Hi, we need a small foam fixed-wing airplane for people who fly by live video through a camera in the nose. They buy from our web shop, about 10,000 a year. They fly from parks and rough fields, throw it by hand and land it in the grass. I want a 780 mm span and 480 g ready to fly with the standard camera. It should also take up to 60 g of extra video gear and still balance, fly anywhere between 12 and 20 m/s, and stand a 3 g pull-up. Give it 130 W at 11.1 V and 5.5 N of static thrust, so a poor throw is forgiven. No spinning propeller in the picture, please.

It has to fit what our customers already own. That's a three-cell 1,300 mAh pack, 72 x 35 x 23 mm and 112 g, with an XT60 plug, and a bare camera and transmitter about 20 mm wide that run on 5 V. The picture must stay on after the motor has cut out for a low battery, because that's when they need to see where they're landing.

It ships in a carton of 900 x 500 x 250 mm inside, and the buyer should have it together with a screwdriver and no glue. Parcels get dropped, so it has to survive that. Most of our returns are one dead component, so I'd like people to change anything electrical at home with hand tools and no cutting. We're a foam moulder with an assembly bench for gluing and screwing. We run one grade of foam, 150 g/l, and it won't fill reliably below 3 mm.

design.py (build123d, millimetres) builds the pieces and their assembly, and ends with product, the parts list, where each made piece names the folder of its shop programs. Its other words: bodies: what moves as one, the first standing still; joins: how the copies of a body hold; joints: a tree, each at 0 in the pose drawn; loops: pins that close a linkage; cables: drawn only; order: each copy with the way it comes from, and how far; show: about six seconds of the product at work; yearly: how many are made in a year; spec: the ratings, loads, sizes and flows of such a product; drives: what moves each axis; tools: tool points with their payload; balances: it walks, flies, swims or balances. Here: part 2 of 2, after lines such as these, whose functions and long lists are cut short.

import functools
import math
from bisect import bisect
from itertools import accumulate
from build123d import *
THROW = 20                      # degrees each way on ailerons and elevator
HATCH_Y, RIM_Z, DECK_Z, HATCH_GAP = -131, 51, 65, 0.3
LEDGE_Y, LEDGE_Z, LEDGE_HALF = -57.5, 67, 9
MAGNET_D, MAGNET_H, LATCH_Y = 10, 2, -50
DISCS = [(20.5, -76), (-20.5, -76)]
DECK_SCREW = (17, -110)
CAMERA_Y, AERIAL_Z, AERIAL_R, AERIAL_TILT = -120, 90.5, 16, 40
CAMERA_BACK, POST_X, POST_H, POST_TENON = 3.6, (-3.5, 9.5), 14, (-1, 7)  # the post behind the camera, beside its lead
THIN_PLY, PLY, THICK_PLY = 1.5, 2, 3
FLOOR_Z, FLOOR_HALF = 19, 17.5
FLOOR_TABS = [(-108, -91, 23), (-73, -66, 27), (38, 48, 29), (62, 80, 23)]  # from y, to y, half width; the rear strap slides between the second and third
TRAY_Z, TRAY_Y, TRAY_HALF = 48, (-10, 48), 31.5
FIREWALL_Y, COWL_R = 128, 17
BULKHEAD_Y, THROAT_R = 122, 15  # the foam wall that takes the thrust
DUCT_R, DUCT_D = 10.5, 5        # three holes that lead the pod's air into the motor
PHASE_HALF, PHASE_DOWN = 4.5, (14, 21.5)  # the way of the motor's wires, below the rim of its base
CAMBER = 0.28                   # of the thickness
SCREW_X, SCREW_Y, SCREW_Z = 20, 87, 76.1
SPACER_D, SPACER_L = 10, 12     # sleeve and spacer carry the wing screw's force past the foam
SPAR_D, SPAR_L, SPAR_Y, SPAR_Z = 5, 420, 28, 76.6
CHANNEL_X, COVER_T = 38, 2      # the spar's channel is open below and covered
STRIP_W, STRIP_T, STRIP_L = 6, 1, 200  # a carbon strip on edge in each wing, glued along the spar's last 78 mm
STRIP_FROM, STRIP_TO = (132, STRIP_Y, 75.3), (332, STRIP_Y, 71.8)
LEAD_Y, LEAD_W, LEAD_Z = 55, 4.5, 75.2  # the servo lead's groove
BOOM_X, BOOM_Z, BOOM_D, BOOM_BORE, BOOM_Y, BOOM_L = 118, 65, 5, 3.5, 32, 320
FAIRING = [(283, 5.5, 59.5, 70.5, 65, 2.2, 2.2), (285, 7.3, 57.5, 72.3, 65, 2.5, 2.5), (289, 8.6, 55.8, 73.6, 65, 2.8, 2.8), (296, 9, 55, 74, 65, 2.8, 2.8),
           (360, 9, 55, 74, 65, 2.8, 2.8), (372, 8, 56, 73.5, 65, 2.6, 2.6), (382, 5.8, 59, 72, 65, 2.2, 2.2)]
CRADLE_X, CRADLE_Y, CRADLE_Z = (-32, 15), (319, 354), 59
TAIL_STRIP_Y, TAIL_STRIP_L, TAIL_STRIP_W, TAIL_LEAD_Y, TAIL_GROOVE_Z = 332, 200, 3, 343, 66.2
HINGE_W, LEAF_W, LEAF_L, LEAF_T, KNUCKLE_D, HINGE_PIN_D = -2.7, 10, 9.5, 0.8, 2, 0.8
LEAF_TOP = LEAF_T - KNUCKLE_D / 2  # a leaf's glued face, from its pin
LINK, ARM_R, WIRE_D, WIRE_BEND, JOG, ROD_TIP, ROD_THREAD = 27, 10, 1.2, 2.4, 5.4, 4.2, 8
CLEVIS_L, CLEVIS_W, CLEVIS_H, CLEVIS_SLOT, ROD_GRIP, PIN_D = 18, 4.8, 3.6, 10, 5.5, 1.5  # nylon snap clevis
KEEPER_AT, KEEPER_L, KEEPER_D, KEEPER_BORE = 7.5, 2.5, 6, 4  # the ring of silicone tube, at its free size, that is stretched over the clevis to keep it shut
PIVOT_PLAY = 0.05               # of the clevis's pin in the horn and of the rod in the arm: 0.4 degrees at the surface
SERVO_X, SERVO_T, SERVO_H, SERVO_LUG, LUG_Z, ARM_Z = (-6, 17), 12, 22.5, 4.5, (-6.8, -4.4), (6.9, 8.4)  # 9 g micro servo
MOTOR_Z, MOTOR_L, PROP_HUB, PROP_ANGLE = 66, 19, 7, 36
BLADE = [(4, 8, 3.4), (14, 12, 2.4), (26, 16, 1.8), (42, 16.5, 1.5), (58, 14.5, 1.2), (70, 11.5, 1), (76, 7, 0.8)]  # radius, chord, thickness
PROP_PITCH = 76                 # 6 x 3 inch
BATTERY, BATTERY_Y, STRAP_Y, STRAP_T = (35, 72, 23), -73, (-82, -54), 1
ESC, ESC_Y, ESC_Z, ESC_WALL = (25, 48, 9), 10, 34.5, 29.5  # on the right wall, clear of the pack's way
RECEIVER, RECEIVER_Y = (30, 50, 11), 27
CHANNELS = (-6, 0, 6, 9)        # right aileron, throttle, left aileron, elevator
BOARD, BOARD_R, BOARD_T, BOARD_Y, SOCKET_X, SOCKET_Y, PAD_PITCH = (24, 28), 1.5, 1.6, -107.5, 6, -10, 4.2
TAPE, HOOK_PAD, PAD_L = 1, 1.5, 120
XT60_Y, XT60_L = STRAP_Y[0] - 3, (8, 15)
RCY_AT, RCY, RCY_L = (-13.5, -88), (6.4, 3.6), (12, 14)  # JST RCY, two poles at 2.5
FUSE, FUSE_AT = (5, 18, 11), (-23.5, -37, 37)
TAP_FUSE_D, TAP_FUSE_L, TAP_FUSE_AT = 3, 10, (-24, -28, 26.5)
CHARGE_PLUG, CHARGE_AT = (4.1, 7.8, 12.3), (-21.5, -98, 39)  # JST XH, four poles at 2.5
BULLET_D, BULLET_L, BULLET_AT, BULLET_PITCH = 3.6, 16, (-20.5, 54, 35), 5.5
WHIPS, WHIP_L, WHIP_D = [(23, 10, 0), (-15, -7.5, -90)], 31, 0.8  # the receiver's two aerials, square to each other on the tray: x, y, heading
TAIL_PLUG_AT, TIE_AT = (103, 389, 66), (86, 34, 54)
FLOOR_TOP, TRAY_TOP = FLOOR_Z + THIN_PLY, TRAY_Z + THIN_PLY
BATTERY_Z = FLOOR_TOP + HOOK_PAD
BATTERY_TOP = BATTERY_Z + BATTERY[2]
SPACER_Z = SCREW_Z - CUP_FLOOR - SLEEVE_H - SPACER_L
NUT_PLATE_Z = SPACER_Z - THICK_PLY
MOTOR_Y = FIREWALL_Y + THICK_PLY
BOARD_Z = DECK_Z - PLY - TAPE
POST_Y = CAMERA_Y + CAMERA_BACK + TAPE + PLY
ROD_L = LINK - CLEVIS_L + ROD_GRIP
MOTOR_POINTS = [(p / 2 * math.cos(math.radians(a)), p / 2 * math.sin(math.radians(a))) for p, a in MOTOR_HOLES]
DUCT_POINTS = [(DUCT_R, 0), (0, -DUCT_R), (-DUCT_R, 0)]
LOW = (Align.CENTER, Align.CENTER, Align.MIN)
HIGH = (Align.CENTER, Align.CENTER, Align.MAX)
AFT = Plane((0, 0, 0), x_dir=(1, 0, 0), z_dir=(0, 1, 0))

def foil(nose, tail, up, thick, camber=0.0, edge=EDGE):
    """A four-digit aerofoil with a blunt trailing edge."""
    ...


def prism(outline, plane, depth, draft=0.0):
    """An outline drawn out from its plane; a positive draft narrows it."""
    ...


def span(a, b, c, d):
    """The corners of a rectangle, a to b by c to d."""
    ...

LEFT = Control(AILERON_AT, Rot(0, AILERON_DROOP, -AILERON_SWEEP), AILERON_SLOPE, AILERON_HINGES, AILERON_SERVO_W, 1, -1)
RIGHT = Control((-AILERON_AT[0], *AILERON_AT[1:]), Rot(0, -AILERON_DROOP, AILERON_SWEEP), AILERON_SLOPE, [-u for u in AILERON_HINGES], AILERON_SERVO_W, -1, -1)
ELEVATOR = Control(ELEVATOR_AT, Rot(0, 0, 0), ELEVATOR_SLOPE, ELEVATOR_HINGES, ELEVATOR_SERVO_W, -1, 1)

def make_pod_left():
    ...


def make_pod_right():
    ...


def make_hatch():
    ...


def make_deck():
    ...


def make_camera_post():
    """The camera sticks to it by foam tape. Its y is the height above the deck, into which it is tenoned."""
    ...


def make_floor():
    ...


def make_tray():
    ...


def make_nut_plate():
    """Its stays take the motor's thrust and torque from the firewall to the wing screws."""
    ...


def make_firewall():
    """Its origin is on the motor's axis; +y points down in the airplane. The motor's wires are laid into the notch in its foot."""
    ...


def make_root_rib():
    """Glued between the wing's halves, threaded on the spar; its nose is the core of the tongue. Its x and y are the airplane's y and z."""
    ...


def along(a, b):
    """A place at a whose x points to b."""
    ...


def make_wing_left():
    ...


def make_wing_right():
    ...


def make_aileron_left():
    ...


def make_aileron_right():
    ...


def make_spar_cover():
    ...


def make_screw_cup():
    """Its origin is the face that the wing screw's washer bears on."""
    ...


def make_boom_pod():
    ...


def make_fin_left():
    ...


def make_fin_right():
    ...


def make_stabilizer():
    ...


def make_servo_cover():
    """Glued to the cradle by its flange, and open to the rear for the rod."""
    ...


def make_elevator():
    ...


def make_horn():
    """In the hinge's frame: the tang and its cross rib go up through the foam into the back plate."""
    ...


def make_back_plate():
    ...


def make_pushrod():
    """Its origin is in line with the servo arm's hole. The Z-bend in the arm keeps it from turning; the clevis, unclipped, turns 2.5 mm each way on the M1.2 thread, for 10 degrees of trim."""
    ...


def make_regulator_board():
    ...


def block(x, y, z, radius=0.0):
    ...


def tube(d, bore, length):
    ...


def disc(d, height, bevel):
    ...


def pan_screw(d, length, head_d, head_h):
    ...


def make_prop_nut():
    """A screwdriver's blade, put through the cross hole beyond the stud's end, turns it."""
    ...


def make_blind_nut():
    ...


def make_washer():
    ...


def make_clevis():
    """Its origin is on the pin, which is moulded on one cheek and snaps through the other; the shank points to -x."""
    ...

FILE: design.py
def make_leaf(way):
    """Half of a pinned hinge, about its pin: the fixed leaf (way -1) has the outer knuckles and the pin, the moving leaf (way 1) the middle knuckle."""
    middle = 0.4 * LEAF_W
    with BuildPart() as p:
        with BuildSketch(Plane.XY.offset(LEAF_TOP)):
            Polygon(*span(-LEAF_W / 2, LEAF_W / 2, *sorted((way * 0.3, way * LEAF_L))), align=None)
            with Locations(*[(s * LEAF_W / 4, way * 0.6 * LEAF_L) for s in (1, -1)]):
                Circle(0.8, mode=Mode.SUBTRACT)  # glue keys through these
        extrude(amount=-LEAF_T)
        with Locations(Plane.YZ):
            if way < 0:
                Cylinder(KNUCKLE_D / 2, LEAF_W)
                Cylinder(KNUCKLE_D / 2 + 0.1, middle + 0.1, mode=Mode.SUBTRACT)
                Cylinder(HINGE_PIN_D / 2, LEAF_W)
            else:
                with Locations((0, 0, middle / 2)):
                    Cylinder(KNUCKLE_D / 2 + 0.1, LEAF_W, align=LOW, mode=Mode.SUBTRACT)
                with Locations((0, 0, -middle / 2)):
                    Cylinder(KNUCKLE_D / 2 + 0.1, LEAF_W, align=HIGH, mode=Mode.SUBTRACT)
                Cylinder(KNUCKLE_D / 2, middle)
                Cylinder(HINGE_PIN_D / 2 + 0.015, middle, mode=Mode.SUBTRACT)
    return p.part


def button_screw(d, length, head_d, head_h, key):
    with BuildPart() as p:
        with BuildSketch(Plane.XZ):
            with BuildLine():
                Polyline((0.2 * head_d, head_h), (0, head_h), (0, -length), (0.38 * d, -length), (d / 2, 0.12 * d - length), (d / 2, 0), (head_d / 2, 0), (head_d / 2, 0.25))
                RadiusArc((head_d / 2, 0.25), (0.2 * head_d, head_h), -0.4 * head_d)
            make_face()
        revolve(axis=Axis.Z)
        with BuildSketch(Plane.XY.offset(head_h)):
            RegularPolygon(key / 2, 6, major_radius=False)
        extrude(amount=-0.7 * head_h, mode=Mode.SUBTRACT)
    return p.part


def spline_teeth(grow=0.0):
    """The servo's 21-tooth, 4.8 mm output spline."""
    return [((2.4 - 0.25 * (k % 2) + grow) * math.cos(k * math.pi / 21), (2.4 - 0.25 * (k % 2) + grow) * math.sin(k * math.pi / 21)) for k in range(42)]


def make_servo_case():
    """Its origin is on the output's axis, in the top of the case."""
    with BuildPart() as p:
        with Locations((sum(SERVO_X) / 2, 0, 0)):
            Box(SERVO_X[1] - SERVO_X[0], SERVO_T, SERVO_H, align=HIGH)
        fillet(p.edges().filter_by(Axis.Z), 0.8)
        with BuildSketch(Plane.XY.offset(LUG_Z[0])):
            with Locations((sum(SERVO_X) / 2, 0)):
                Rectangle(SERVO_X[1] - SERVO_X[0] + 2 * SERVO_LUG, SERVO_T)
                with GridLocations(28, 0, 2, 1):
                    Circle(1, mode=Mode.SUBTRACT)
        extrude(amount=LUG_Z[1] - LUG_Z[0])
        Cylinder(5.8, 4, align=LOW)
        with Locations((6.2, 0, 0)):
            Cylinder(2.8, 4, align=LOW)
        with Locations((0, 0, -2)):
            Cylinder(2.45, 6, align=LOW, mode=Mode.SUBTRACT)
            Cylinder(4.6, 3, align=LOW, mode=Mode.SUBTRACT)
    return p.part


def make_servo_output():
    with BuildPart() as p:
        with Locations((0, 0, -1.95)):
            Cylinder(4.5, 2.9, align=LOW)
            Cylinder(2.41, 6.3, align=LOW)
        add(prism(spline_teeth(), Plane.XY.offset(4.35), ARM_Z[1] - 1 - 4.35))
        with Locations((0, 0, ARM_Z[1])):
            Cylinder(1, 5.5, align=HIGH, mode=Mode.SUBTRACT)
    return p.part


def make_servo_arm():
    with BuildPart() as p:
        with BuildSketch(Plane.XY.offset(ARM_Z[0])):
            Polygon((0, -2.8), (ARM_R, -2), (ARM_R, 2), (0, 2.8), align=None)
            with Locations((ARM_R, 0)):
                Circle(2)
            with Locations(*[(ARM_R + step, 0) for step in (-5, -2.5, 0)]):
                Circle((WIRE_D + PIVOT_PLAY) / 2, mode=Mode.SUBTRACT)
        extrude(amount=ARM_Z[1] - ARM_Z[0])
        with Locations((0, 0, ARM_Z[1])):
            Cylinder(3.5, 3.8, align=HIGH)
            Cylinder(1.1, 2, align=HIGH, mode=Mode.SUBTRACT)
        add(prism(spline_teeth(0.02), Plane.XY.offset(ARM_Z[1] - 1), -4), mode=Mode.SUBTRACT)
    return p.part


def make_motor_stator():
    """Base with its air windows, bearing tube and twelve wound teeth; the base stands on z = 0."""
    with BuildPart() as p:
        Cylinder(13.9, 3.6, align=LOW)
        Cylinder(4.5, 13, align=LOW)
        with BuildSketch(Plane.XY.offset(7)):
            Circle(6)
            with PolarLocations(7.9, 12):
                Rectangle(5.8, 1.6)
            with PolarLocations(10.3, 12):
                Rectangle(1, 4.2)
        extrude(amount=4)
        with Locations((0, 0, 9)):
            with PolarLocations(8, 12):
                Box(3.2, 3, 6.4)
        with Locations(*MOTOR_POINTS):
            Cylinder(1.5, 3.6, align=LOW, mode=Mode.SUBTRACT)
        with Locations(*DUCT_POINTS):
            Cylinder(DUCT_D / 2, 3.6, align=LOW, mode=Mode.SUBTRACT)
        Cylinder(1.52, 13, align=LOW, mode=Mode.SUBTRACT)
        Cylinder(3, 1.6, align=LOW, mode=Mode.SUBTRACT)
    return p.part


def make_motor_bell():
    """Bell with fourteen magnets, shaft and M5 propeller stud."""
    with BuildPart() as p:
        with BuildSketch(Plane.XZ):
            Polygon((0, 0.5), (2.6, 0.5), (2.6, 1.55), (1.5, 1.55), (1.5, 13.05), (4, 13.05), (4, 14.5), (12.9, 14.5), (12.9, 4.4), (14, 4.4),
                    (14, 15.5), (12.5, 17), (6, 17), (6, MOTOR_L), (2.5, MOTOR_L), (2.5, 33.5), (2, 34), (0, 34), align=None)
        revolve(axis=Axis.Z)
        with Locations((0, 0, 9)):
            with PolarLocations(12.15, 14):
                Box(1.7, 4.2, 5)
        with Locations((0, 0, 16)):
            with PolarLocations(9.3, 6):
                Cylinder(2.6, 4, mode=Mode.SUBTRACT)
    return p.part


def make_propeller():
    sections = []
    for r, chord, thick in BLADE:
        pitch = min(math.atan(PROP_PITCH / (2 * math.pi * r)), math.radians(30))
        way, up = Vector(0, math.cos(pitch), math.sin(pitch)), Vector(0, math.sin(pitch), -math.cos(pitch))
        middle = Vector(r, 0, PROP_HUB / 2 + 0.4)
        sections.append(foil(middle - way * chord / 2, middle + way * chord / 2, up, thick, CAMBER, 0.3))
    with BuildPart() as p:
        Cylinder(6.5, PROP_HUB, align=LOW, rotation=(0, 0, 90))
        with PolarLocations(0, 2):
            add(Solid.make_loft(sections))
        Cylinder(2.53, PROP_HUB, align=LOW, mode=Mode.SUBTRACT)
    return p.part


def make_strap():
    with BuildPart() as p:
        with BuildSketch(Plane.XZ):
            high = BATTERY_TOP - FLOOR_Z
            with Locations((0, high / 2)):
                RectangleRounded(BATTERY[0] + 2 * STRAP_T, high + 2 * STRAP_T, 1.2)
                Rectangle(BATTERY[0], high, mode=Mode.SUBTRACT)
        extrude(amount=8, both=True)
    return p.part


def make_receiver():
    with BuildPart() as p:
        Box(*RECEIVER, align=LOW)
        fillet(p.edges().filter_by(Axis.Z), 2)
        with Locations(*[(x, RECEIVER[1] / 2, RECEIVER[2] / 2) for x in range(-9, 10, 3)]):
            Box(2.5, 12, 7.8, mode=Mode.SUBTRACT)  # seven sockets for 2.54 mm servo plugs, 3 apart
        with Locations(*[(x, -8, RECEIVER[2]) for x in (-7, -2, 3)]):
            Cylinder(1.5, 3, mode=Mode.SUBTRACT)  # the gyro's gain trimmers
    return p.part


def make_servo_plug():
    with BuildPart() as p:
        Box(2.54, 14, 7.8)
        chamfer(p.edges().filter_by(Axis.Y).group_by(Axis.X)[-1], 0.5)
    return p.part


def make_tail_plug():
    """A servo plug in the socket of the extension lead."""
    with BuildPart() as p:
        Box(10, 4, 9, align=(Align.MIN, Align.CENTER, Align.CENTER))
        Box(4, 2.6, 7.8, align=(Align.MAX, Align.CENTER, Align.CENTER))
    return p.part


def xt60_outline(grow):
    w, h = 7.8 + grow, 4 + grow
    return [(-w, -h), (w - 2.5, -h), (w, 2.5 - h), (w, h - 2.5), (w - 2.5, h), (-w, h)]


def make_xt60_socket():
    with BuildPart() as p:
        add(prism(xt60_outline(0), Plane.XZ, XT60_L[0]))
        add(prism(xt60_outline(-1), Plane.XZ, -7))
    return p.part


def make_xt60_plug():
    with BuildPart() as p:
        add(prism(xt60_outline(0), Plane.XZ, -XT60_L[1]))
        add(prism(xt60_outline(-1), Plane.XZ, -7.5), mode=Mode.SUBTRACT)
    return p.part


def make_rcy_socket():
    with BuildPart() as p:
        add(prism(span(-RCY[0] / 2, RCY[0] / 2, 0, RCY[1]), Plane.XZ, -RCY_L[1]))
        add(prism(rcy_key(), Plane.XZ, -6), mode=Mode.SUBTRACT)
    return p.part


def rcy_key():
    """The section, with one corner cut off, that lets the plug in one way round only."""
    w, low, high = RCY[0] / 2 - 0.6, 0.6, RCY[1] - 0.6
    return [(-w, low), (w, low), (w, high - 0.8), (w - 0.8, high), (-w, high)]


def make_rcy_plug():
    with BuildPart() as p:
        add(prism(span(-RCY[0] / 2, RCY[0] / 2, 0, RCY[1]), Plane.XZ, RCY_L[0]))
        add(prism(rcy_key(), Plane.XZ, -5.8))
    return p.part


def make_cable_tie():
    with BuildPart() as p:
        with BuildSketch():
            SlotOverall(7, 4.4)
            with Locations((4, 0)):
                Rectangle(2.6, 2.6)
            SlotOverall(5.8, 3.2, mode=Mode.SUBTRACT)
        extrude(amount=0.9, both=True)
    return p.part


def make_board_socket():
    """JST PH, two poles, side entry; its mouth faces -y."""
    with BuildPart() as p:
        Box(7.9, 6, 5.5, align=LOW)
        with Locations((0, -1, 0.6)):
            Box(5.8, 6, 4.4, align=LOW, mode=Mode.SUBTRACT)
    return p.part


def make_camera():
    """Camera board and transmitter board on their spacers, with lens holder, button and microphone; it stands on z = 0 and looks to -y."""
    with BuildPart() as p:
        with Locations((0, -2.5, 0), (0, 3, 0)):
            Box(19, 1.2, 15, align=LOW)
        with Locations((0, 0.25, 0)):
            Box(17, 4.4, 13.5, align=LOW)
        with Locations((0, -5, 1.5)):
            Box(12, 4, 12, align=LOW)
        with Locations((7, -3, 15)):
            Box(4, 2.4, 1.5, align=LOW)
        with Locations(Plane((7.8, -3, 3), z_dir=(0, -1, 0))):
            Cylinder(1.5, 1.4, align=LOW)
        with Locations(Plane((0, -7, 7.5), z_dir=(0, -1, 0))):
            Cylinder(4.5, 3, align=LOW)
            with Locations((0, 0, 3)):
                Cylinder(5.8, 4, align=LOW)
            with Locations((0, 0, 7)):
                Cone(2.5, 4.5, 1.2, align=HIGH, mode=Mode.SUBTRACT)
    return p.part


def make_aerial():
    """A four-lobe cloverleaf on its stem; the origin is the lobes' hub."""
    with BuildPart() as lobe:
        with BuildSketch(Plane.YZ.offset(1)):
            Circle(0.3)
        extrude(amount=AERIAL_R - 0.8)
        with BuildSketch(Plane.XZ.offset(-1)):
            Circle(0.3)
        extrude(amount=-AERIAL_R + 0.8)
        with BuildSketch(Plane.XZ):
            with Locations((AERIAL_R, 0)):
                Circle(0.4)
        revolve(axis=Axis.Z, revolution_arc=90)
    with BuildPart() as p:
        Cylinder(1.8, 2.4)
        stem = AERIAL_Z - DECK_Z - 13.5
        Cylinder(1.1, stem, align=HIGH)
        with Locations((0, 0, -stem)):
            Cylinder(2, 5, align=LOW)
        with PolarLocations(0, 4):
            add(lobe.part.moved(Rot(AERIAL_TILT, 0, 0)))
    return p.part


ON_MOTOR = Pos(0, MOTOR_Y, MOTOR_Z) * Location(AFT)
CAMERA_AT = Pos(0, CAMERA_Y, DECK_Z)
PLUG_Y, PLUG_Z = RECEIVER_Y + RECEIVER[1] / 2 + 1, TRAY_TOP + TAPE + RECEIVER[2] / 2
XT60_Z = BATTERY_TOP + STRAP_T + 4
BULLETS = [Pos(BULLET_AT) * Pos(0, 0, k * BULLET_PITCH) * Location(AFT) for k in (-1, 0, 1)]
ON_WALL = Pos(-ESC_WALL, ESC_Y, ESC_Z) * Rot(0, 90, 0)
ON_BOARD = Pos(0, BOARD_Y, BOARD_Z) * Rot(180, 0, 0)
RCY_Z, WHIP_Z, TIE_WAY = BATTERY_TOP + STRAP_T, TRAY_TOP + WHIP_D / 2, (-1, 0, -0.5)
CONTROLS = (LEFT, RIGHT, ELEVATOR)
RIGHT_STRIP = [(-x, y, z) for x, y, z in (STRIP_FROM, STRIP_TO)]

if __name__ == "__main__":
    boom, boom_pod, spar_cover, screw_cup = tube(BOOM_D, BOOM_BORE, BOOM_L), make_boom_pod(), make_spar_cover(), make_screw_cup()
    horn, back_plate, pushrod, clevis = make_horn(), make_back_plate(), make_pushrod(), make_clevis()
    servo_case, servo_output, servo_arm = make_servo_case(), make_servo_output(), make_servo_arm()
    arm_screw, motor_screw, wing_screw = pan_screw(2, 5, 4, 1.6), button_screw(3, 8, 5.7, 1.65, 2), pan_screw(3, 25, 5.6, 2.4)
    magnet, keeper, blind_nut = disc(MAGNET_D, MAGNET_H, 0.15), tube(KEEPER_D, KEEPER_BORE, KEEPER_L), make_blind_nut()
    wing_strip, fixed_leaf, moving_leaf = block(STRIP_L, STRIP_T, STRIP_W), make_leaf(-1), make_leaf(1)
    servo_plug, strap, foam_tape = make_servo_plug(), make_strap(), block(20, 26, TAPE)
    whip, bullet, spacer, washer = disc(WHIP_D, WHIP_L, 0.1), disc(BULLET_D, BULLET_L, 0.6), tube(SPACER_D, 3.2, SPACER_L), make_washer()
    assembly = Compound(children=[
        Location() * make_pod_left(),  # Pod left-1
        Location() * make_pod_right(),  # Pod right-1
        Pos(0, 0, FLOOR_Z) * make_floor(),  # Battery floor-1
        Pos(0, 0, TRAY_Z) * make_tray(),  # Receiver tray-1
        Pos(0, 0, NUT_PLATE_Z) * make_nut_plate(),  # Nut plate-1
        *[Pos(x, SCREW_Y, NUT_PLATE_Z) * blind_nut for x in (SCREW_X, -SCREW_X)],  # Blind nut
        *[Pos(x, SCREW_Y, SPACER_Z) * spacer for x in (SCREW_X, -SCREW_X)],  # Spacer
        ON_MOTOR * Pos(0, 0, -THICK_PLY) * make_firewall(),  # Firewall-1
        ON_MOTOR * make_motor_stator(),  # Motor stator-1
        ON_MOTOR * make_motor_bell(),  # Motor bell-1
        *[ON_MOTOR * Pos(x, y, -THICK_PLY - 0.5) * washer for x, y in MOTOR_POINTS],  # Washer
        *[ON_MOTOR * Pos(x, y, -THICK_PLY - 1) * washer for x, y in MOTOR_POINTS],  # Spring washer
        *[ON_MOTOR * Pos(x, y, -THICK_PLY - 1) * Rot(180, 0, 0) * motor_screw for x, y in MOTOR_POINTS],  # Motor screw
        *[place * bullet for place in BULLETS],  # Motor plug
        ON_MOTOR * Pos(0, 0, MOTOR_L) * Rot(0, 0, -PROP_ANGLE) * make_propeller(),  # Propeller-1
        ON_MOTOR * Pos(0, 0, MOTOR_L + PROP_HUB) * make_prop_nut(),  # Propeller nut-1
        Location() * make_hatch(),  # Camera hatch-1
        Pos(0, 0, DECK_Z - PLY) * make_deck(),  # Camera deck-1
        Pos(*DECK_SCREW, DECK_Z) * pan_screw(2.9, 9.5, 5.5, 2.4),  # Deck screw-1
        *[Pos(0, LATCH_Y, z) * magnet for z in (LEDGE_Z - MAGNET_H, LEDGE_Z)],  # Magnet
        *[Pos(x, y, DECK_Z - MAGNET_H) * magnet for x, y in DISCS],  # Magnet
        CAMERA_AT * make_camera(),  # Camera-1
        Pos(0, POST_Y, DECK_Z) * Location(Plane.XZ) * make_camera_post(),  # Camera post-1
        Pos(sum(POST_X) / 2, POST_Y - PLY - TAPE / 2, DECK_Z) * block(POST_X[1] - POST_X[0], TAPE, POST_H),  # Camera tape-1
        Pos(0, CAMERA_Y + 0.25, AERIAL_Z) * Rot(0, 0, -33) * make_aerial(),  # Aerial-1
        Location() * make_wing_left(),  # Wing left-1
        Location() * make_wing_right(),  # Wing right-1
        Location(Plane.YZ.offset(-PLY / 2)) * make_root_rib(),  # Root rib-1
        Pos(-SPAR_L / 2, SPAR_Y, SPAR_Z) * Rot(0, 90, 0) * tube(SPAR_D, 3, SPAR_L),  # Spar-1
        *[Pos(s * (SPAR_L / 2 + CHANNEL_X + 1) / 2, SPAR_Y, SPAR_Z - SPAR_D / 2 - COVER_T) * spar_cover for s in (1, -1)],  # Spar cover
        *[along(*ends) * Pos(STRIP_L / 2, 0, -STRIP_W / 2) * wing_strip for ends in ((STRIP_FROM, STRIP_TO), RIGHT_STRIP)],  # Wing strip
        *[Pos(x, SCREW_Y, SCREW_Z) * screw_cup for x in (SCREW_X, -SCREW_X)],  # Screw cup
        *[Pos(x, SCREW_Y, SCREW_Z) * washer for x in (SCREW_X, -SCREW_X)],  # Washer
        *[Pos(x, SCREW_Y, SCREW_Z + 0.5) * wing_screw for x in (SCREW_X, -SCREW_X)],  # Wing screw
        LEFT.skin * make_aileron_left(),  # Aileron left-1
        RIGHT.skin * make_aileron_right(),  # Aileron right-1
        *[Pos(x, 0, 0) * boom_pod for x in (BOOM_X, -BOOM_X)],  # Boom pod
        *[Pos(x, BOOM_Y, BOOM_Z) * Location(AFT) * boom for x in (BOOM_X, -BOOM_X)],  # Boom
        Pos(BOOM_X, 0, 0) * make_fin_left(),  # Fin left-1
        Pos(-BOOM_X, 0, 0) * make_fin_right(),  # Fin right-1
        Location() * make_stabilizer(),  # Stabilizer-1
        Pos(0, TAIL_STRIP_Y, TAIL_GROOVE_Z - TAIL_STRIP_W) * block(TAIL_STRIP_L, STRIP_T, TAIL_STRIP_W),  # Tail strip-1
        Pos(0, CRADLE_Y[0], CRADLE_Z) * make_servo_cover(),  # Servo cover-1
        ELEVATOR.skin * make_elevator(),  # Elevator-1
        *[place * fixed_leaf for c in CONTROLS for place in c.fixed_leaves],  # Fixed hinge leaf
        *[place * moving_leaf for c in CONTROLS for place in c.moving_leaves],  # Moving hinge leaf
        *[c.skin * horn for c in CONTROLS],  # Horn
        *[c.skin * back_plate for c in CONTROLS],  # Back plate
        *[c.servo * servo_case for c in CONTROLS],  # Servo case
        *[c.arm * servo_output for c in CONTROLS],  # Servo output
        *[c.arm * servo_arm for c in CONTROLS],  # Servo arm
        *[c.arm * Pos(0, 0, ARM_Z[1]) * arm_screw for c in CONTROLS],  # Arm screw
        *[c.rod * pushrod for c in CONTROLS],  # Pushrod
        *[c.clevis * clevis for c in CONTROLS],  # Clevis
        *[c.keeper * keeper for c in CONTROLS],  # Clevis keeper
        Pos(0, FLOOR_TABS[0][0] + PAD_L / 2, FLOOR_TOP) * block(28, PAD_L, HOOK_PAD),  # Battery pad-1
        Pos(0, BATTERY_Y, BATTERY_Z) * block(*BATTERY, 2.5),  # Battery-1
        *[Pos(0, y, FLOOR_Z) * strap for y in STRAP_Y],  # Battery strap
        Pos(0, XT60_Y, XT60_Z) * make_xt60_socket(),  # Battery socket-1
        Pos(0, XT60_Y, XT60_Z) * make_xt60_plug(),  # Battery plug-1
        Pos(CHARGE_AT) * Pos(0, 0, -CHARGE_PLUG[2] / 2) * block(*CHARGE_PLUG, 0.4),  # Balance plug-1
        Pos(FUSE_AT) * Pos(0, 0, -FUSE[2] / 2) * block(*FUSE, 1.5),  # Fuse-1
        Pos(TAP_FUSE_AT) * Location(AFT) * disc(TAP_FUSE_D, TAP_FUSE_L, 0.6),  # Camera fuse-1
        Pos(*RCY_AT, RCY_Z) * make_rcy_socket(),  # Hatch socket-1
        Pos(*RCY_AT, RCY_Z) * make_rcy_plug(),  # Hatch plug-1
        ON_WALL * foam_tape,  # Foam tape-1
        Pos(0, RECEIVER_Y, TRAY_TOP) * foam_tape,  # Foam tape-2
        ON_BOARD * Pos(0, 0, -TAPE) * foam_tape,  # Foam tape-3
        ON_WALL * Pos(0, 0, TAPE) * block(*ESC, 2.5),  # Speed controller-1
        Pos(0, RECEIVER_Y, TRAY_TOP + TAPE) * make_receiver(),  # Receiver-1
        *[Pos(x, PLUG_Y, PLUG_Z) * servo_plug for x in CHANNELS],  # Servo plug
        *[Pos(x, y, WHIP_Z) * Rot(0, 0, heading) * Location(AFT) * whip for x, y, heading in WHIPS],  # Receiver aerial
        Pos(TAIL_PLUG_AT) * make_tail_plug(),  # Tail plug-1
        Location(Plane(TIE_AT, x_dir=(-0.5, 0, 1), z_dir=TIE_WAY)) * make_cable_tie(),  # Cable tie-1
        ON_BOARD * make_regulator_board(),  # Regulator board-1
        ON_BOARD * Pos(SOCKET_X, SOCKET_Y, BOARD_T) * make_board_socket(),  # Board socket-1
        ON_BOARD * Pos(SOCKET_X, SOCKET_Y - 1.4, BOARD_T + 0.6) * block(5.84, 6.8, 4.4),  # Board plug-1
    ])

FORE, BACK, UP, DOWN, PORT, STARBOARD = (0, -1, 0), (0, 1, 0), (0, 0, 1), (0, 0, -1), (1, 0, 0), (-1, 0, 0)
SURFACES = [("left aileron", "Aileron left-1", (1, 2, 3), "Wing left-1", LEFT),  # joint, surface, its hinges, what it hangs on
            ("right aileron", "Aileron right-1", (4, 5, 6), "Wing right-1", RIGHT),
            ("elevator", "Elevator-1", (7, 8, 9, 10), "Stabilizer-1", ELEVATOR)]
SIDES = [(1, "left", 1), (2, "right", -1)]
FOAM, WOOD, NYLON, CARBON = "white plastic", "beech", "light grey plastic", "black plastic"
MOTOR, SERVO, CAMERA = "2204 2200 KV brushless outrunner motor 11.1 V 130 W", "9 g micro servo 5 V 0.117 N m", "5.8 GHz 200 mW camera transmitter 5 V 2 W with cloverleaf aerial"
XT60, RCY_PAIR, HINGE = "XT60 connector pair 60 A", "JST RCY connector pair 3 A", "pinned nylon hinge 10 x 19"
BOARD_PLUG, BOARD_PADS = (ON_BOARD * Pos(SOCKET_X, SOCKET_Y - 4.8, BOARD_T + 2.8)).position, (ON_BOARD * Pos(-SOCKET_X, SOCKET_Y, BOARD_T)).position
ESC_FRONT, ESC_REAR, ESC_X = ESC_Y - ESC[1] / 2, ESC_Y + ESC[1] / 2, TAPE + ESC[2] / 2 - ESC_WALL
PLUG_REAR, GROOVE_Z, BATTERY_FRONT = PLUG_Y + 7, LEAD_Z - 2, BATTERY_Y - BATTERY[1] / 2
RECEIVER_FRONT, PHASE_Z = RECEIVER_Y - RECEIVER[1] / 2, MOTOR_Z - PHASE_DOWN[1] + 2.2
POLES = ((-1, "red"), (1, "black"))


def made(folder, material, finish, **more):
    return {"folder": folder, "material": material, "finish": finish, **more}


def bought(name, finish, grams, **more):
    return {"bought": name, "finish": finish, "grams": grams, **more}


def thread(male, d, pitch, a, b):
    return {"male": male, "d": d, "pitch": pitch, "from": a, "to": b}


def lead(d, colour, *way):
    return {"d": d, "finish": f"{colour} rubber", "through": [["frame", point, heading] for point, heading in way]}


def servo_lead(*way):
    """Minus, plus and signal side by side along one way."""
    cores, across = [[], [], []], Vector(0.3, 0.5, 0.8)
    for point, heading in way:
        ahead = Vector(heading).normalized()
        across = (across - ahead * across.dot(ahead)).normalized()
        for k, core in enumerate(cores):
            core.append((tuple(Vector(point) + across.rotate(Axis((0, 0, 0), ahead), 120 * k) * 0.48), heading))
    return [lead(0.8, colour, *core) for colour, core in zip(("black", "red", "brown"), cores)]


def put(*copies, way=None, travel=30, **more):
    return {"put": list(copies), **({"from": tuple(way), "travel": travel} if way else {}), **more}


def fitting(k):
    """The steps that hinge one control surface to its wing or stabilizer, and link it to its servo, which is centred under power."""
    name, surface, hinges, _, c = SURFACES[k - 1]
    up, below, out, aft = Plane(c.skin).z_dir, -Plane(c.level).z_dir, Plane(c.servo).z_dir, Plane(c.rod).x_dir
    return [{"group": f"{name} surface", "steps": [put(surface), put(f"Horn-{k}", way=-up, travel=15), put(f"Back plate-{k}", way=up, travel=10),
                                                   *[put(f"Moving hinge leaf-{n}", f"Fixed hinge leaf-{n}", way=-up, travel=10) for n in hinges]]},
            put(f"@{name} surface", way=below),
            {"group": f"{name} clevis", "steps": [put(f"Clevis-{k}"), put(f"Clevis keeper-{k}", way=-aft, travel=15)]},
            {"group": f"{name} link", "steps": [put(f"Pushrod-{k}"), put(f"Servo arm-{k}", along=f"Pushrod-{k}"), put(f"@{name} clevis", way=aft, travel=10)]},
            {"group": f"{name} drive", "steps": [put(f"Servo case-{k}", f"Servo output-{k}"), put(f"@{name} link", way=out, travel=10), put(f"Arm screw-{k}", way=out, travel=10)]},
            put(f"@{name} drive", way=below)]


def into_receiver(y, lane, x):
    """From the groove in a wing's root down into the pod, through a loop that lets the wing be lifted, and into the plug at x."""
    side = math.copysign(1, lane)
    return [((side * 21, y, GROOVE_Z - 0.5), (-side, 0, 0)), ((lane, y + 1, 66.5), (-side * 0.2, 0.35, -0.9)), ((lane, 63.5, 44), DOWN), ((lane, 69.5, 36), BACK),
            (((lane + x) / 2, 75.5, 46), UP), ((x, 67, PLUG_Z), FORE), ((x, PLUG_REAR, PLUG_Z), FORE)]


def to_hatch_socket(s):
    """From the tap along the right wall, and over the battery's edge to the RCY socket."""
    return [((-23 - s, -52, 28), (0, -1, 0.3)), ((-25 - s, -62, 39), UP), ((-21 - s, -63, 48 + s * 0.7), (1, -0.3, 0.4)), ((RCY_AT[0] - s * 1.25, RCY_AT[1] + RCY_L[1], RCY_Z + RCY[1] / 2), FORE)]


def hanging(dy, dz):
    """The tied loop under the left wing, between boom pod and root."""
    x, y, z = TIE_AT
    return [((x, y + dy, z + dz), TIE_WAY), ((68, y + 4 + dy, z - 6 + 2 * dz), (-1, 0.4, 0)), ((52, LEAD_Y - 5 + dy, 60 + dz), (-0.7, 0.5, 0.8)), ((38, LEAD_Y + dy, GROOVE_Z - 0.8), (-1, 0, 0.05))]

def servo_exit(control, x, drop):
    return tuple((control.servo * Pos(x, 0, -SERVO_H)).position + Vector(0, 0, drop))


product = {
    "name": "Nano Skyhunter FPV airplane",
    "yearly": 10000,
    "pieces": {
        **{name: made(name.lower().replace(" ", "_"), "foam", FOAM) for name in (
            "Pod left", "Pod right", "Camera hatch", "Wing left", "Wing right", "Aileron left", "Aileron right", "Spar cover",
            "Boom pod", "Fin left", "Fin right", "Stabilizer", "Elevator")},
        **{name: made(name.lower().replace(" ", "_"), "plywood", WOOD) for name in ("Battery floor", "Receiver tray", "Nut plate", "Firewall", "Camera deck", "Camera post", "Root rib")},
        **{name: made(name.lower().replace(" ", "_"), "PA6", NYLON) for name in ("Back plate", "Screw cup")},
        "Horn": made("horn", "PA6-GF30", NYLON),
        "Servo cover": made("servo_cover", "HIPS", "#e2e0f0 plastic"),
        "Pushrod": made("pushrod", "stainless spring steel 301", "stainless steel", threads=[thread(True, WIRE_D, 0.25, (ROD_L, 0, 0), (ROD_L - ROD_THREAD, 0, 0))]),
        "Regulator board": made("regulator_board", "FR4", "green plastic"),
        "Boom": bought("carbon fibre tube 5 x 3.5 x 320", CARBON, 4.9),
        "Spar": bought("carbon fibre tube 5 x 3 x 420", CARBON, 8.1),
        "Wing strip": bought("carbon fibre strip 6 x 1 x 200", CARBON, 1.8),
        "Tail strip": bought("carbon fibre strip 3 x 1 x 200", CARBON, 0.9),
        "Fixed hinge leaf": bought(HINGE, "white plastic", 0.1, material="PA6"),
        "Moving hinge leaf": bought(HINGE, "white plastic", 0.1, material="PA6"),
        "Clevis": bought("nylon snap clevis 18 mm, M1.2, a clip with a 1.5 mm pin", NYLON, 0.2, material="PA6", flexible=True,
                         threads=[thread(False, WIRE_D, 0.25, (-CLEVIS_L, 0, 0), (-CLEVIS_SLOT, 0, 0))]),
        "Clevis keeper": bought("silicone clevis keeper, tube 6 x 4, 2.5 long", "white rubber", 0.04, material="silicone"),
        "Motor stator": bought(MOTOR, "copper", 14, threads=[thread(False, 3, 0.5, (x, y, 0), (x, y, 3.6)) for x, y in MOTOR_POINTS]),
        "Motor bell": bought(MOTOR, "black paint", 11, threads=[thread(True, 5, 0.8, (0, 0, 34), (0, 0, 23))]),
        "Propeller": bought("propeller 6 x 3 inch, two blades, 5 mm bore", "black plastic", 4),
        "Servo case": bought(SERVO, "#b9bde8 plastic", 8),
        "Servo output": bought(SERVO, "white plastic", 0.5, threads=[thread(False, 2, 0.4, (0, 0, ARM_Z[1] - 1), (0, 0, ARM_Z[1] - 5.5))]),
        "Servo arm": bought("servo arm for a 21-tooth 4.8 mm spline", "white plastic", 0.2),
        "Speed controller": bought("brushless speed controller 11.1 V 20 A with low-voltage cut-off and 5 V 2 A regulator", "red plastic", 21),
        "Receiver": bought("2.4 GHz 7-channel receiver with three-axis gyro, accelerometer and throw start 5 V", "orange plastic", 14),
        "Receiver aerial": bought("2.4 GHz wire antenna", "steel", 0.1, material="copper"),
        "Camera": bought(CAMERA, "black plastic", 4.5),
        "Aerial": bought(CAMERA, "#4a4030 paint", 1),
        "Battery": bought("lithium polymer battery 3S 11.1 V 1300 mAh 25C", "dark blue plastic", 112),
        "Battery pad": bought("hook-and-loop pad 28 x 120", "black plastic", 2, material="fabric"),
        "Battery strap": bought("hook-and-loop strap 16 x 150", "black plastic", 1.5, material="fabric"),
        "Battery socket": bought(XT60, "yellow plastic", 3.5),
        "Battery plug": bought(XT60, "yellow plastic", 3.5),
        "Hatch socket": bought(RCY_PAIR, "red plastic", 0.4),
        "Hatch plug": bought(RCY_PAIR, "red plastic", 0.4),
        "Balance plug": bought("JST XH plug XHP-4", "white plastic", 0.3),
        "Fuse": bought("inline mini blade fuse 20 A 32 V in a sleeve", "yellow plastic", 1),
        "Camera fuse": bought("inline axial fuse 1 A 125 V in a sleeve", "green plastic", 0.3),
        "Motor plug": bought("2 mm bullet connector pair 20 A in a sleeve", "black plastic", 0.4),
        "Foam tape": bought("double-sided foam tape 20 x 26 x 1", "dark grey plastic", 0.2, material="foam"),
        "Camera tape": bought("double-sided foam tape 13 x 14 x 1", "dark grey plastic", 0.1, material="foam"),
        "Servo plug": bought("servo plug, 3 pins at 2.54 mm", "black plastic", 0.4),
        "Tail plug": bought("servo plug in extension socket, 3 pins at 2.54 mm", "black plastic", 1),
        "Cable tie": bought("cable tie 1.8 mm", "white plastic", 0.1, material="PA6"),
        "Board socket": bought("JST PH socket S2B-PH-SM4-TB 2 A", "white plastic", 0.3),
        "Board plug": bought("JST PH plug PHR-2 2 A", "white plastic", 0.1),
        "Blind nut": bought("blind nut M3", "zinc steel", 0.5, material="steel", threads=[thread(False, 3, 0.5, (0, 0, THICK_PLY - 0.2), (0, 0, -0.8))]),
        "Spacer": bought("nylon spacer 10 x 3.2 x 12", "white plastic", 1, material="PA6"),
        "Magnet": {"bought": "MAGNET 10x2"},
        "Wing screw": {"bought": "ISO7045 M3x25", "finish": "blackened steel"},  # with a captive washer and a nylon locking patch; 0.2 N m puts under 15 MPa on the nylon and 7 on the plywood
        "Deck screw": {"bought": "TAPPING 2.9x9.5"},
        "Motor screw": {"bought": "ISO7380 M3x8"},  # its two washers come captive; a 2 mm key reaches it once the wing is off
        "Washer": {"bought": "ISO7089 M3"},
        "Spring washer": {"bought": "DIN137 M3"},
        "Arm screw": {"bought": "ISO7045 M2x5"},
        "Propeller nut": bought("aluminium locking propeller nut M5, 11 x 16.5, with a 5.3 mm cross hole", "black paint", 3, threads=[thread(False, 5, 0.8, (0, 0, 0), (0, 0, 9))]),
    },
    "bodies": {
        "frame": ["Pod left-1"],
        "rotor": ["Motor bell-1", "Propeller-1", "Propeller nut-1"],
        **{f"{name} {part}": copies for k, (name, surface, hinges, *_) in enumerate(SURFACES, 1) for part, copies in (
            ("flap", [surface, f"Horn-{k}", f"Back plate-{k}", *[f"Moving hinge leaf-{n}" for n in hinges]]),
            ("arm", [f"Servo output-{k}", f"Servo arm-{k}", f"Arm screw-{k}"]),
            ("link", [f"Pushrod-{k}", f"Clevis-{k}", f"Clevis keeper-{k}"]))},
    },
    "joins": [
        *[[a, b, "glue"] for a, b in [
            ("Pod left-1", "Pod right-1"), ("Wing left-1", "Wing right-1"), ("Firewall-1", "Nut plate-1"), ("Root rib-1", "Spar-1"),
            *[(plate, f"Pod {side}-1") for plate in ("Battery floor-1", "Receiver tray-1", "Nut plate-1", "Firewall-1", "Magnet-1") for _, side, _ in SIDES],
            ("Magnet-2", "Camera hatch-1"), ("Camera deck-1", "Camera hatch-1"), ("Magnet-3", "Camera hatch-1"), ("Magnet-4", "Camera hatch-1"), ("Camera post-1", "Camera deck-1"),
            *[(part, f"Wing {side}-1") for k, side, _ in SIDES for part in ("Spar-1", "Root rib-1", f"Spar cover-{k}", f"Wing strip-{k}", f"Screw cup-{k}", f"Boom pod-{k}")],
            *[pair for k, side, _ in SIDES for pair in ((f"Wing strip-{k}", "Spar-1"), (f"Boom-{k}", f"Boom pod-{k}"), (f"Boom-{k}", f"Fin {side}-1"), ("Stabilizer-1", f"Fin {side}-1"))],
            ("Tail strip-1", "Stabilizer-1"), ("Servo cover-1", "Stabilizer-1"),
            *[pair for _, surface, hinges, fixed, _ in SURFACES for n in hinges for pair in ((f"Fixed hinge leaf-{n}", fixed), (f"Moving hinge leaf-{n}", surface))],
            *[pair for k, (_, surface, _, fixed, _) in enumerate(SURFACES, 1) for pair in (
                (f"Horn-{k}", surface), (f"Back plate-{k}", surface), (f"Back plate-{k}", f"Horn-{k}"), (f"Servo case-{k}", fixed))],
            *[(f"{part}-{k}", "Nut plate-1") for part in ("Blind nut", "Spacer") for k in (1, 2)],
            # Pad, foam tapes and aerials stick by adhesive tape, and peel off
            ("Camera tape-1", "Camera post-1"), ("Camera tape-1", "Camera-1"),
            ("Battery pad-1", "Battery floor-1"), ("Foam tape-1", "Pod right-1"), ("Foam tape-1", "Speed controller-1"),
            ("Foam tape-2", "Receiver tray-1"), ("Foam tape-2", "Receiver-1"), ("Foam tape-3", "Camera deck-1"), ("Foam tape-3", "Regulator board-1"),
            ("Receiver aerial-1", "Receiver tray-1"), ("Receiver aerial-2", "Receiver tray-1")]],
        *[[f"Clevis keeper-{k}", f"Clevis-{k}", "press"] for k in (1, 2, 3)],
        # Plugs hold by their contacts' friction, and pull out by hand
        *[[f"Servo plug-{k}", "Receiver-1", "press"] for k in (1, 2, 3, 4)],
        ["Board plug-1", "Board socket-1", "press"], ["Board socket-1", "Regulator board-1", "solder"],
        ["Magnet-1", "Magnet-2", "magnet"],
        # The straps close by hook and loop, and the pad grips the battery in the same way
        *[[f"Battery strap-{k}", part, "tie"] for k in (1, 2) for part in ("Battery-1", "Battery floor-1")],
        ["Battery plug-1", "Battery strap-1", "rests"], ["Hatch socket-1", "Battery strap-1", "rests"],
    ],
    "joints": [
        {"name": "propeller", "type": "hinge", "on": "frame", "moves": "rotor", "at": (0, MOTOR_Y, MOTOR_Z), "axis": FORE},
        *[joint for name, *_, c in SURFACES for joint in (
            {"name": name, "type": "hinge", "on": "frame", "moves": f"{name} flap", "at": c.pivot, "axis": c.axis, "range": [-THROW, THROW]},
            {"name": f"{name} servo", "type": "hinge", "on": "frame", "moves": f"{name} arm", "at": c.arm.position, "axis": c.axis},
            {"name": f"{name} rod", "type": "hinge", "on": f"{name} arm", "moves": f"{name} link", "at": c.rod.position, "axis": c.axis})],
    ],
    "loops": [{"between": [f"{name} link", f"{name} flap"], "at": c.clevis.position, "axis": c.axis} for name, *_, c in SURFACES],
    "drives": [
        # 4.3 mN m an ampere: 12 A at full power, 20 A at the controller's limit; 18,000 rpm under load, for 5.5 N of static thrust
        {"joint": "propeller", "by": ["Motor stator-1", "Motor bell-1"], "rated": 0.05, "peak": 0.085, "speed": 108000},
        # The servo's 0.117 N m at stall and 400 degrees a second, through a 10 mm arm and a 14 mm horn
        *[{"joint": name, "by": [f"Servo case-{k}", f"Servo output-{k}"], "rated": 0.08, "peak": 0.16, "speed": 285} for k, (name, *_) in enumerate(SURFACES, 1)],
    ],
    "tools": [{"on": "Camera deck-1", "at": (0, CAMERA_Y, DECK_Z + 7.5), "payload_kg": 0.06}],  # video gear
    "balances": True,
    # 11.1 V, 20 A: battery (32 A) -> XT60 -> fuse (20 A) -> speed controller (20 A) -> three phase wires with bullet plugs -> motor (12 A); 16 AWG, phases 20 AWG
    # Charging: outside the airplane, on a balancing charger, through the XT60 socket and the balance plug
    # 11.1 V, 0.25 A: the controller's input pads -> fuse (1 A) at the tap -> RCY plug in the nose bay, which frees the hatch -> regulator board under the deck; 26 AWG
    # 5 V, 0.4 A: regulator board (diode, step-down converter; it runs down to 6 V, long after the motor has stopped) -> PH plug -> the hatch's window -> camera transmitter
    # 5 V, 2 A: the controller's regulator -> throttle lead -> receiver and gyro -> a channel for each aileron servo (0.6 A each at stall),
    #   and extension through the left boom (crimped after threading) -> tail plug -> elevator servo; each servo has its own driver and potentiometer
    # Start: the receiver holds the throttle low until 0.3 s after its accelerometer has sensed the throw
    # Stop: the controller cuts the motor at low throttle, on loss of signal and at 3.2 V a cell; pulling the XT60 isolates all
    "cables": [
        *[lead(2.6, colour, ((s * 7, BATTERY_FRONT, 30), FORE), ((s * 6.5, BATTERY_FRONT - 4, 30), FORE), ((s * 5, BATTERY_FRONT - 14, (30 + XT60_Z) / 2), UP),
               ((s * 3.6, BATTERY_FRONT - 4, XT60_Z), BACK), ((s * 3.6, XT60_Y - XT60_L[0], XT60_Z), BACK)) for s, colour in POLES],
        *[lead(1, colour, ((-12, BATTERY_FRONT, z), FORE), ((-16, BATTERY_FRONT - 4.5, z), STARBOARD), ((-20.3, BATTERY_FRONT, z), BACK), ((CHARGE_AT[0], CHARGE_AT[1] - CHARGE_PLUG[1] / 2, z), BACK))
          for k, colour in enumerate(("black", "blue", "yellow", "red")) for z in [CHARGE_AT[2] + 2.5 * (k - 1.5)]],
        lead(2.6, "red", ((-3.6, XT60_Y + XT60_L[1], XT60_Z), BACK), ((-13, -59.5, XT60_Z - 0.5), (-1, 0.5, -0.2)), ((-22.5, -54, 42), (-0.2, 0.6, -1)), ((FUSE_AT[0], FUSE_AT[1] - FUSE[1] / 2, FUSE_AT[2]), BACK)),
        lead(2.6, "red", ((FUSE_AT[0], FUSE_AT[1] + FUSE[1] / 2, FUSE_AT[2]), BACK), ((ESC_X, ESC_FRONT, ESC_Z - 4.5), BACK)),
        lead(2.6, "black", ((3.6, XT60_Y + XT60_L[1], XT60_Z), BACK), ((-6, -53, XT60_Z), (-1, 0.8, 0)), ((-22, -36, 47.5), (-0.4, 1, -0.4)), ((ESC_X, ESC_FRONT, ESC_Z + 6), BACK)),
        *[wire for k, place in enumerate(BULLETS, -1) for wire in (
            lead(1.8, "black", ((ESC_X, ESC_REAR, ESC_Z + k * BULLET_PITCH), BACK), (tuple(place.position), BACK)),
            lead(1.8, "black", (tuple((place * Pos(0, 0, BULLET_L)).position), BACK), ((-10 - k * 2, 98, 41 + k * 2.5), (0.5, 1, 0.25)), ((-k * 2.4, BULKHEAD_Y - 4, PHASE_Z), BACK),
                 ((-k * 2.4, FIREWALL_Y - 0.6, PHASE_Z), BACK), ((-k * 2.4, MOTOR_Y + 1.8, MOTOR_Z - 13.9), UP)))],
        lead(1.2, "red", ((ESC_X, ESC_FRONT, TAP_FUSE_AT[2]), FORE), (tuple(Vector(TAP_FUSE_AT) + Vector(0, TAP_FUSE_L, 0)), FORE)),
        lead(1.2, "red", (TAP_FUSE_AT, FORE), *to_hatch_socket(1)),
        lead(1.2, "black", ((ESC_X + 3, ESC_FRONT, ESC_Z + 6), FORE), ((-20.6, -24, 32), (0, -1, -0.8)), ((-21.5, -36, TAP_FUSE_AT[2] + 1), FORE), *to_hatch_socket(-1)),
        *[lead(1.2, colour, ((RCY_AT[0] + s * 1.25, RCY_AT[1] - RCY_L[0], RCY_Z + RCY[1] / 2), FORE), ((RCY_AT[0] + 1 + s * 1.25, -113, 47.5), (0.2, -1, 0)), ((-10.3 + s * 1.25, -118, 52), (0.3, 0, 1)),
               ((-SOCKET_X - 2 + s * 1.5, -112, 56), (0.2, 1, 0)), (tuple(BOARD_PADS + Vector(s * PAD_PITCH / 2, 0, 0)), UP)) for s, colour in POLES],
        *[lead(1.2, colour, (tuple(BOARD_PLUG + Vector(s, 0, 0)), BACK), ((s + 5.5, -79, BOARD_PLUG.Z), BACK), ((s + 3, -72, 62.5), UP), ((s - 1, -78, DECK_Z + 2), (-0.4, -1, 0)),
               ((s - 4, -92, DECK_Z + 2), (-0.1, -1, 0)), ((s - 6, CAMERA_Y + 3.6, DECK_Z + 4), FORE)) for s, colour in ((-0.7, "red"), (0.7, "black"))],
        *servo_lead(((ESC_X + 2, ESC_REAR, ESC_Z + 9), BACK), ((-21, 50, 44.5), BACK), ((-14, 62, 49), (0.8, 0.8, 0.5)), ((-4, 68, 54), (1, -0.2, 0.3)), ((CHANNELS[1], PLUG_REAR, PLUG_Z), FORE)),
        *servo_lead((servo_exit(LEFT, 2, 2), STARBOARD), ((150, LEAD_Y - 1, GROOVE_Z), STARBOARD), ((BOOM_X - 11, LEAD_Y - 0.5, GROOVE_Z), STARBOARD),
             ((100, LEAD_Y - 1, 67), (-0.3, -0.2, -1)), ((96, 42, 59), (-0.6, -1, -0.4)), *hanging(0.3, -1.1), *into_receiver(LEAD_Y + 0.3, 12, CHANNELS[2])),
        *servo_lead((servo_exit(RIGHT, 2, 2), PORT), ((-150, LEAD_Y, GROOVE_Z), PORT), ((-60, LEAD_Y, GROOVE_Z), PORT), *into_receiver(LEAD_Y, -12, CHANNELS[0])),
        *servo_lead(((TAIL_PLUG_AT[0] + 10, *TAIL_PLUG_AT[1:]), PORT), ((117, 390, 70), (0, 0.2, 1)), ((111, 392, 75), (-1, 0.5, 0)), ((107, 396, 71), (0, 0.5, -1)), ((113, 397, 66), (1, -0.2, -0.3)), ((BOOM_X, 390, BOOM_Z), (0.2, -1, 0)),
             ((BOOM_X, FAIRING[-1][0], BOOM_Z), FORE), ((BOOM_X, 200, BOOM_Z), FORE), ((BOOM_X, BOOM_Y + 1, BOOM_Z), FORE), ((BOOM_X - 0.4, BOOM_Y - 4, 67.5), (-0.4, -0.6, 0.8)),
             ((BOOM_X - 5, BOOM_Y - 5.5, 69), STARBOARD), ((106, BOOM_Y - 5, 67.5), (-1, 0.2, -0.5)), *hanging(-0.3, 1.1), *into_receiver(LEAD_Y - 0.3, 14, CHANNELS[3])),
        *servo_lead((servo_exit(ELEVATOR, TAIL_LEAD_Y - ELEVATOR.servo.position.Y, 5.4), PORT), ((28, TAIL_LEAD_Y, TAIL_GROOVE_Z - 1.2), PORT), ((68, TAIL_LEAD_Y, TAIL_GROOVE_Z - 1.2), PORT),
             ((80, TAIL_LEAD_Y, 59.5), (1, 0, -0.4)), ((89, 356, 55.5), BACK), ((90, 378, 55.5), BACK), ((TAIL_PLUG_AT[0] - 4, *TAIL_PLUG_AT[1:]), PORT)),
        lead(WHIP_D, "grey", ((11, RECEIVER_FRONT, 56), FORE), ((17, -4, 53.5), (1, 0, -0.3)), ((WHIPS[0][0], 2, TRAY_TOP + 1), BACK), ((*WHIPS[0][:2], WHIP_Z), BACK)),
        lead(WHIP_D, "grey", ((-11, RECEIVER_FRONT, 56), FORE), ((-17, -1.5, 53), (-1, -0.1, -0.5)), ((-21.5, -4.5, TRAY_TOP + 1), FORE), ((*WHIPS[1][:2], WHIP_Z), PORT)),
    ],
    "order": [
        # The drive and the electrics are fitted on the bench and laid into the open right half; all come out again by the pod's openings
        put("Pod right-1"),
        *[put(part, way=PORT, travel=50) for part in ("Foam tape-1", "Speed controller-1", "Fuse-1", "Camera fuse-1")],
        {"group": "floor", "steps": [put("Battery floor-1"), put("Battery pad-1", way=UP), put("Battery strap-1", "Battery strap-2", in_place="threaded")]},
        {"group": "tray", "steps": [put("Receiver tray-1"), put("Foam tape-2", "Receiver aerial-1", "Receiver aerial-2", way=UP), put("Receiver-1", way=UP)]},
        *[{"group": f"motor screw {k}", "steps": [put(f"Motor screw-{k}"), put(f"Spring washer-{k}", way=BACK, travel=10), put(f"Washer-{k}", way=BACK, travel=10)]} for k in (1, 2, 3, 4)],
        {"group": "motor", "steps": [put("Motor stator-1", "Motor bell-1"), put("Firewall-1", way=FORE), *[put(f"@motor screw {k}", way=FORE, travel=12) for k in (1, 2, 3, 4)]]},
        {"group": "mount", "steps": [put("Nut plate-1"), put("Blind nut-1", "Blind nut-2", way=DOWN), put("Spacer-1", "Spacer-2", way=UP), put("@motor", way=BACK)]},
        put("Motor plug-1", "Motor plug-2", "Motor plug-3", way=PORT, travel=50),
        *[put(part, way=PORT, travel=70) for part in ("@floor", "@tray", "@mount", "Pod left-1")],
        put("Magnet-1", way=UP),
        *[put(f"Servo plug-{k}", path=[(0, 10, 0), (0, 0, 40)]) for k in (1, 2, 3, 4)],
        {"group": "tail", "steps": [put("Stabilizer-1"), put("Tail strip-1", way=DOWN), *fitting(3), put("Servo cover-1", way=DOWN),
                                    *[step for k, side, s in SIDES for step in (put(f"Fin {side}-1", way=(s, 0, 0)), put(f"Boom-{k}", way=FORE, travel=100))],
                                    put("Tail plug-1", way=BACK)]},
        # The boom pods are clocked by their pegs in the wing; the booms then go in up to their shoulders
        {"group": "wing", "steps": [put("Wing right-1"), put("Spar-1", way=PORT, travel=220), put("Root rib-1", way=PORT, travel=220), put("Wing left-1", way=PORT, travel=220),
                                    put("Wing strip-1", "Wing strip-2", way=DOWN), put("Spar cover-1", "Spar cover-2", way=DOWN), put("Screw cup-1", "Screw cup-2", way=UP),
                                    *fitting(1), *fitting(2), put("Boom pod-1", "Boom pod-2", way=DOWN), put("@tail", way=BACK, travel=110), put("Cable tie-1", in_place="tied")]},
        put("@wing", path=[(0, 12, 0), (0, 0, 60)]),
        *[step for k in (1, 2) for step in ({"group": f"wing screw {k}", "steps": [put(f"Wing screw-{k}"), put(f"Washer-{k + 4}", way=DOWN)]}, put(f"@wing screw {k}", way=UP))],
        put("Propeller-1", way=BACK), put("Propeller nut-1", way=BACK),
        put("Balance plug-1", path=[(15, 0, 0), (0, 0, 50)]),
        put("Battery-1", path=[(0, 0, 12), (0, -21, 0), (0, 0, 70)]),
        put("Battery socket-1", "Battery plug-1", way=UP, travel=50),
        put("Hatch socket-1", "Hatch plug-1", way=UP, travel=50),
        {"group": "board", "steps": [put("Regulator board-1"), put("Board socket-1", way=DOWN), put("Board plug-1", way=BACK), put("Foam tape-3", way=UP)]},
        {"group": "hatch", "steps": [put("Camera hatch-1"), put("Magnet-2", way=DOWN), put("Camera deck-1", way=UP), put("Deck screw-1", "Magnet-3", "Magnet-4", way=UP),
                                     put("@board", way=DOWN), put("Camera post-1", way=UP), put("Camera tape-1", way=(0, -0.8, 0.6)), put("Camera-1", "Aerial-1", way=(0, -0.8, 0.6))]},
        put("@hatch", turn={"at": (0, HATCH_Y, DECK_Z), "axis": PORT, "angle": 20}, path=[(0, 8, 3), (0, 0, 60)]),
    ],
    "show": [
        {"move": {"left aileron": THROW, "right aileron": -THROW}, "seconds": 0.7},
        {"move": {"left aileron": -THROW, "right aileron": THROW}, "seconds": 0.9},
        {"move": {"left aileron": 0, "right aileron": 0, "elevator": -THROW}, "seconds": 0.7},
        {"move": {"elevator": THROW}, "seconds": 0.7},
        {"move": {"propeller": 720, "elevator": 12}, "seconds": 1, "steady": True},
        {"move": {"propeller": 2520, "left aileron": 15, "right aileron": -15, "elevator": 0}, "seconds": 1, "steady": True},
        {"move": {"propeller": 4320, "left aileron": 0, "right aileron": 0}, "seconds": 1, "steady": True},
    ],
    "spec": {"size": [780, 540, None], "grams": 480, "volts": 11.1, "watts": 130,
             # 3 g of lift, shared by the wing's halves, and the propeller's static thrust
             "loads": [*[{"on": f"Wing {side}-1", "newtons": 8, "way": UP, "at": (s * 160, 38, 76)} for _, side, s in SIDES],
                       {"on": "Propeller-1", "newtons": 5.5, "way": FORE, "at": (0, MOTOR_Y + MOTOR_L, MOTOR_Z)}]},
}
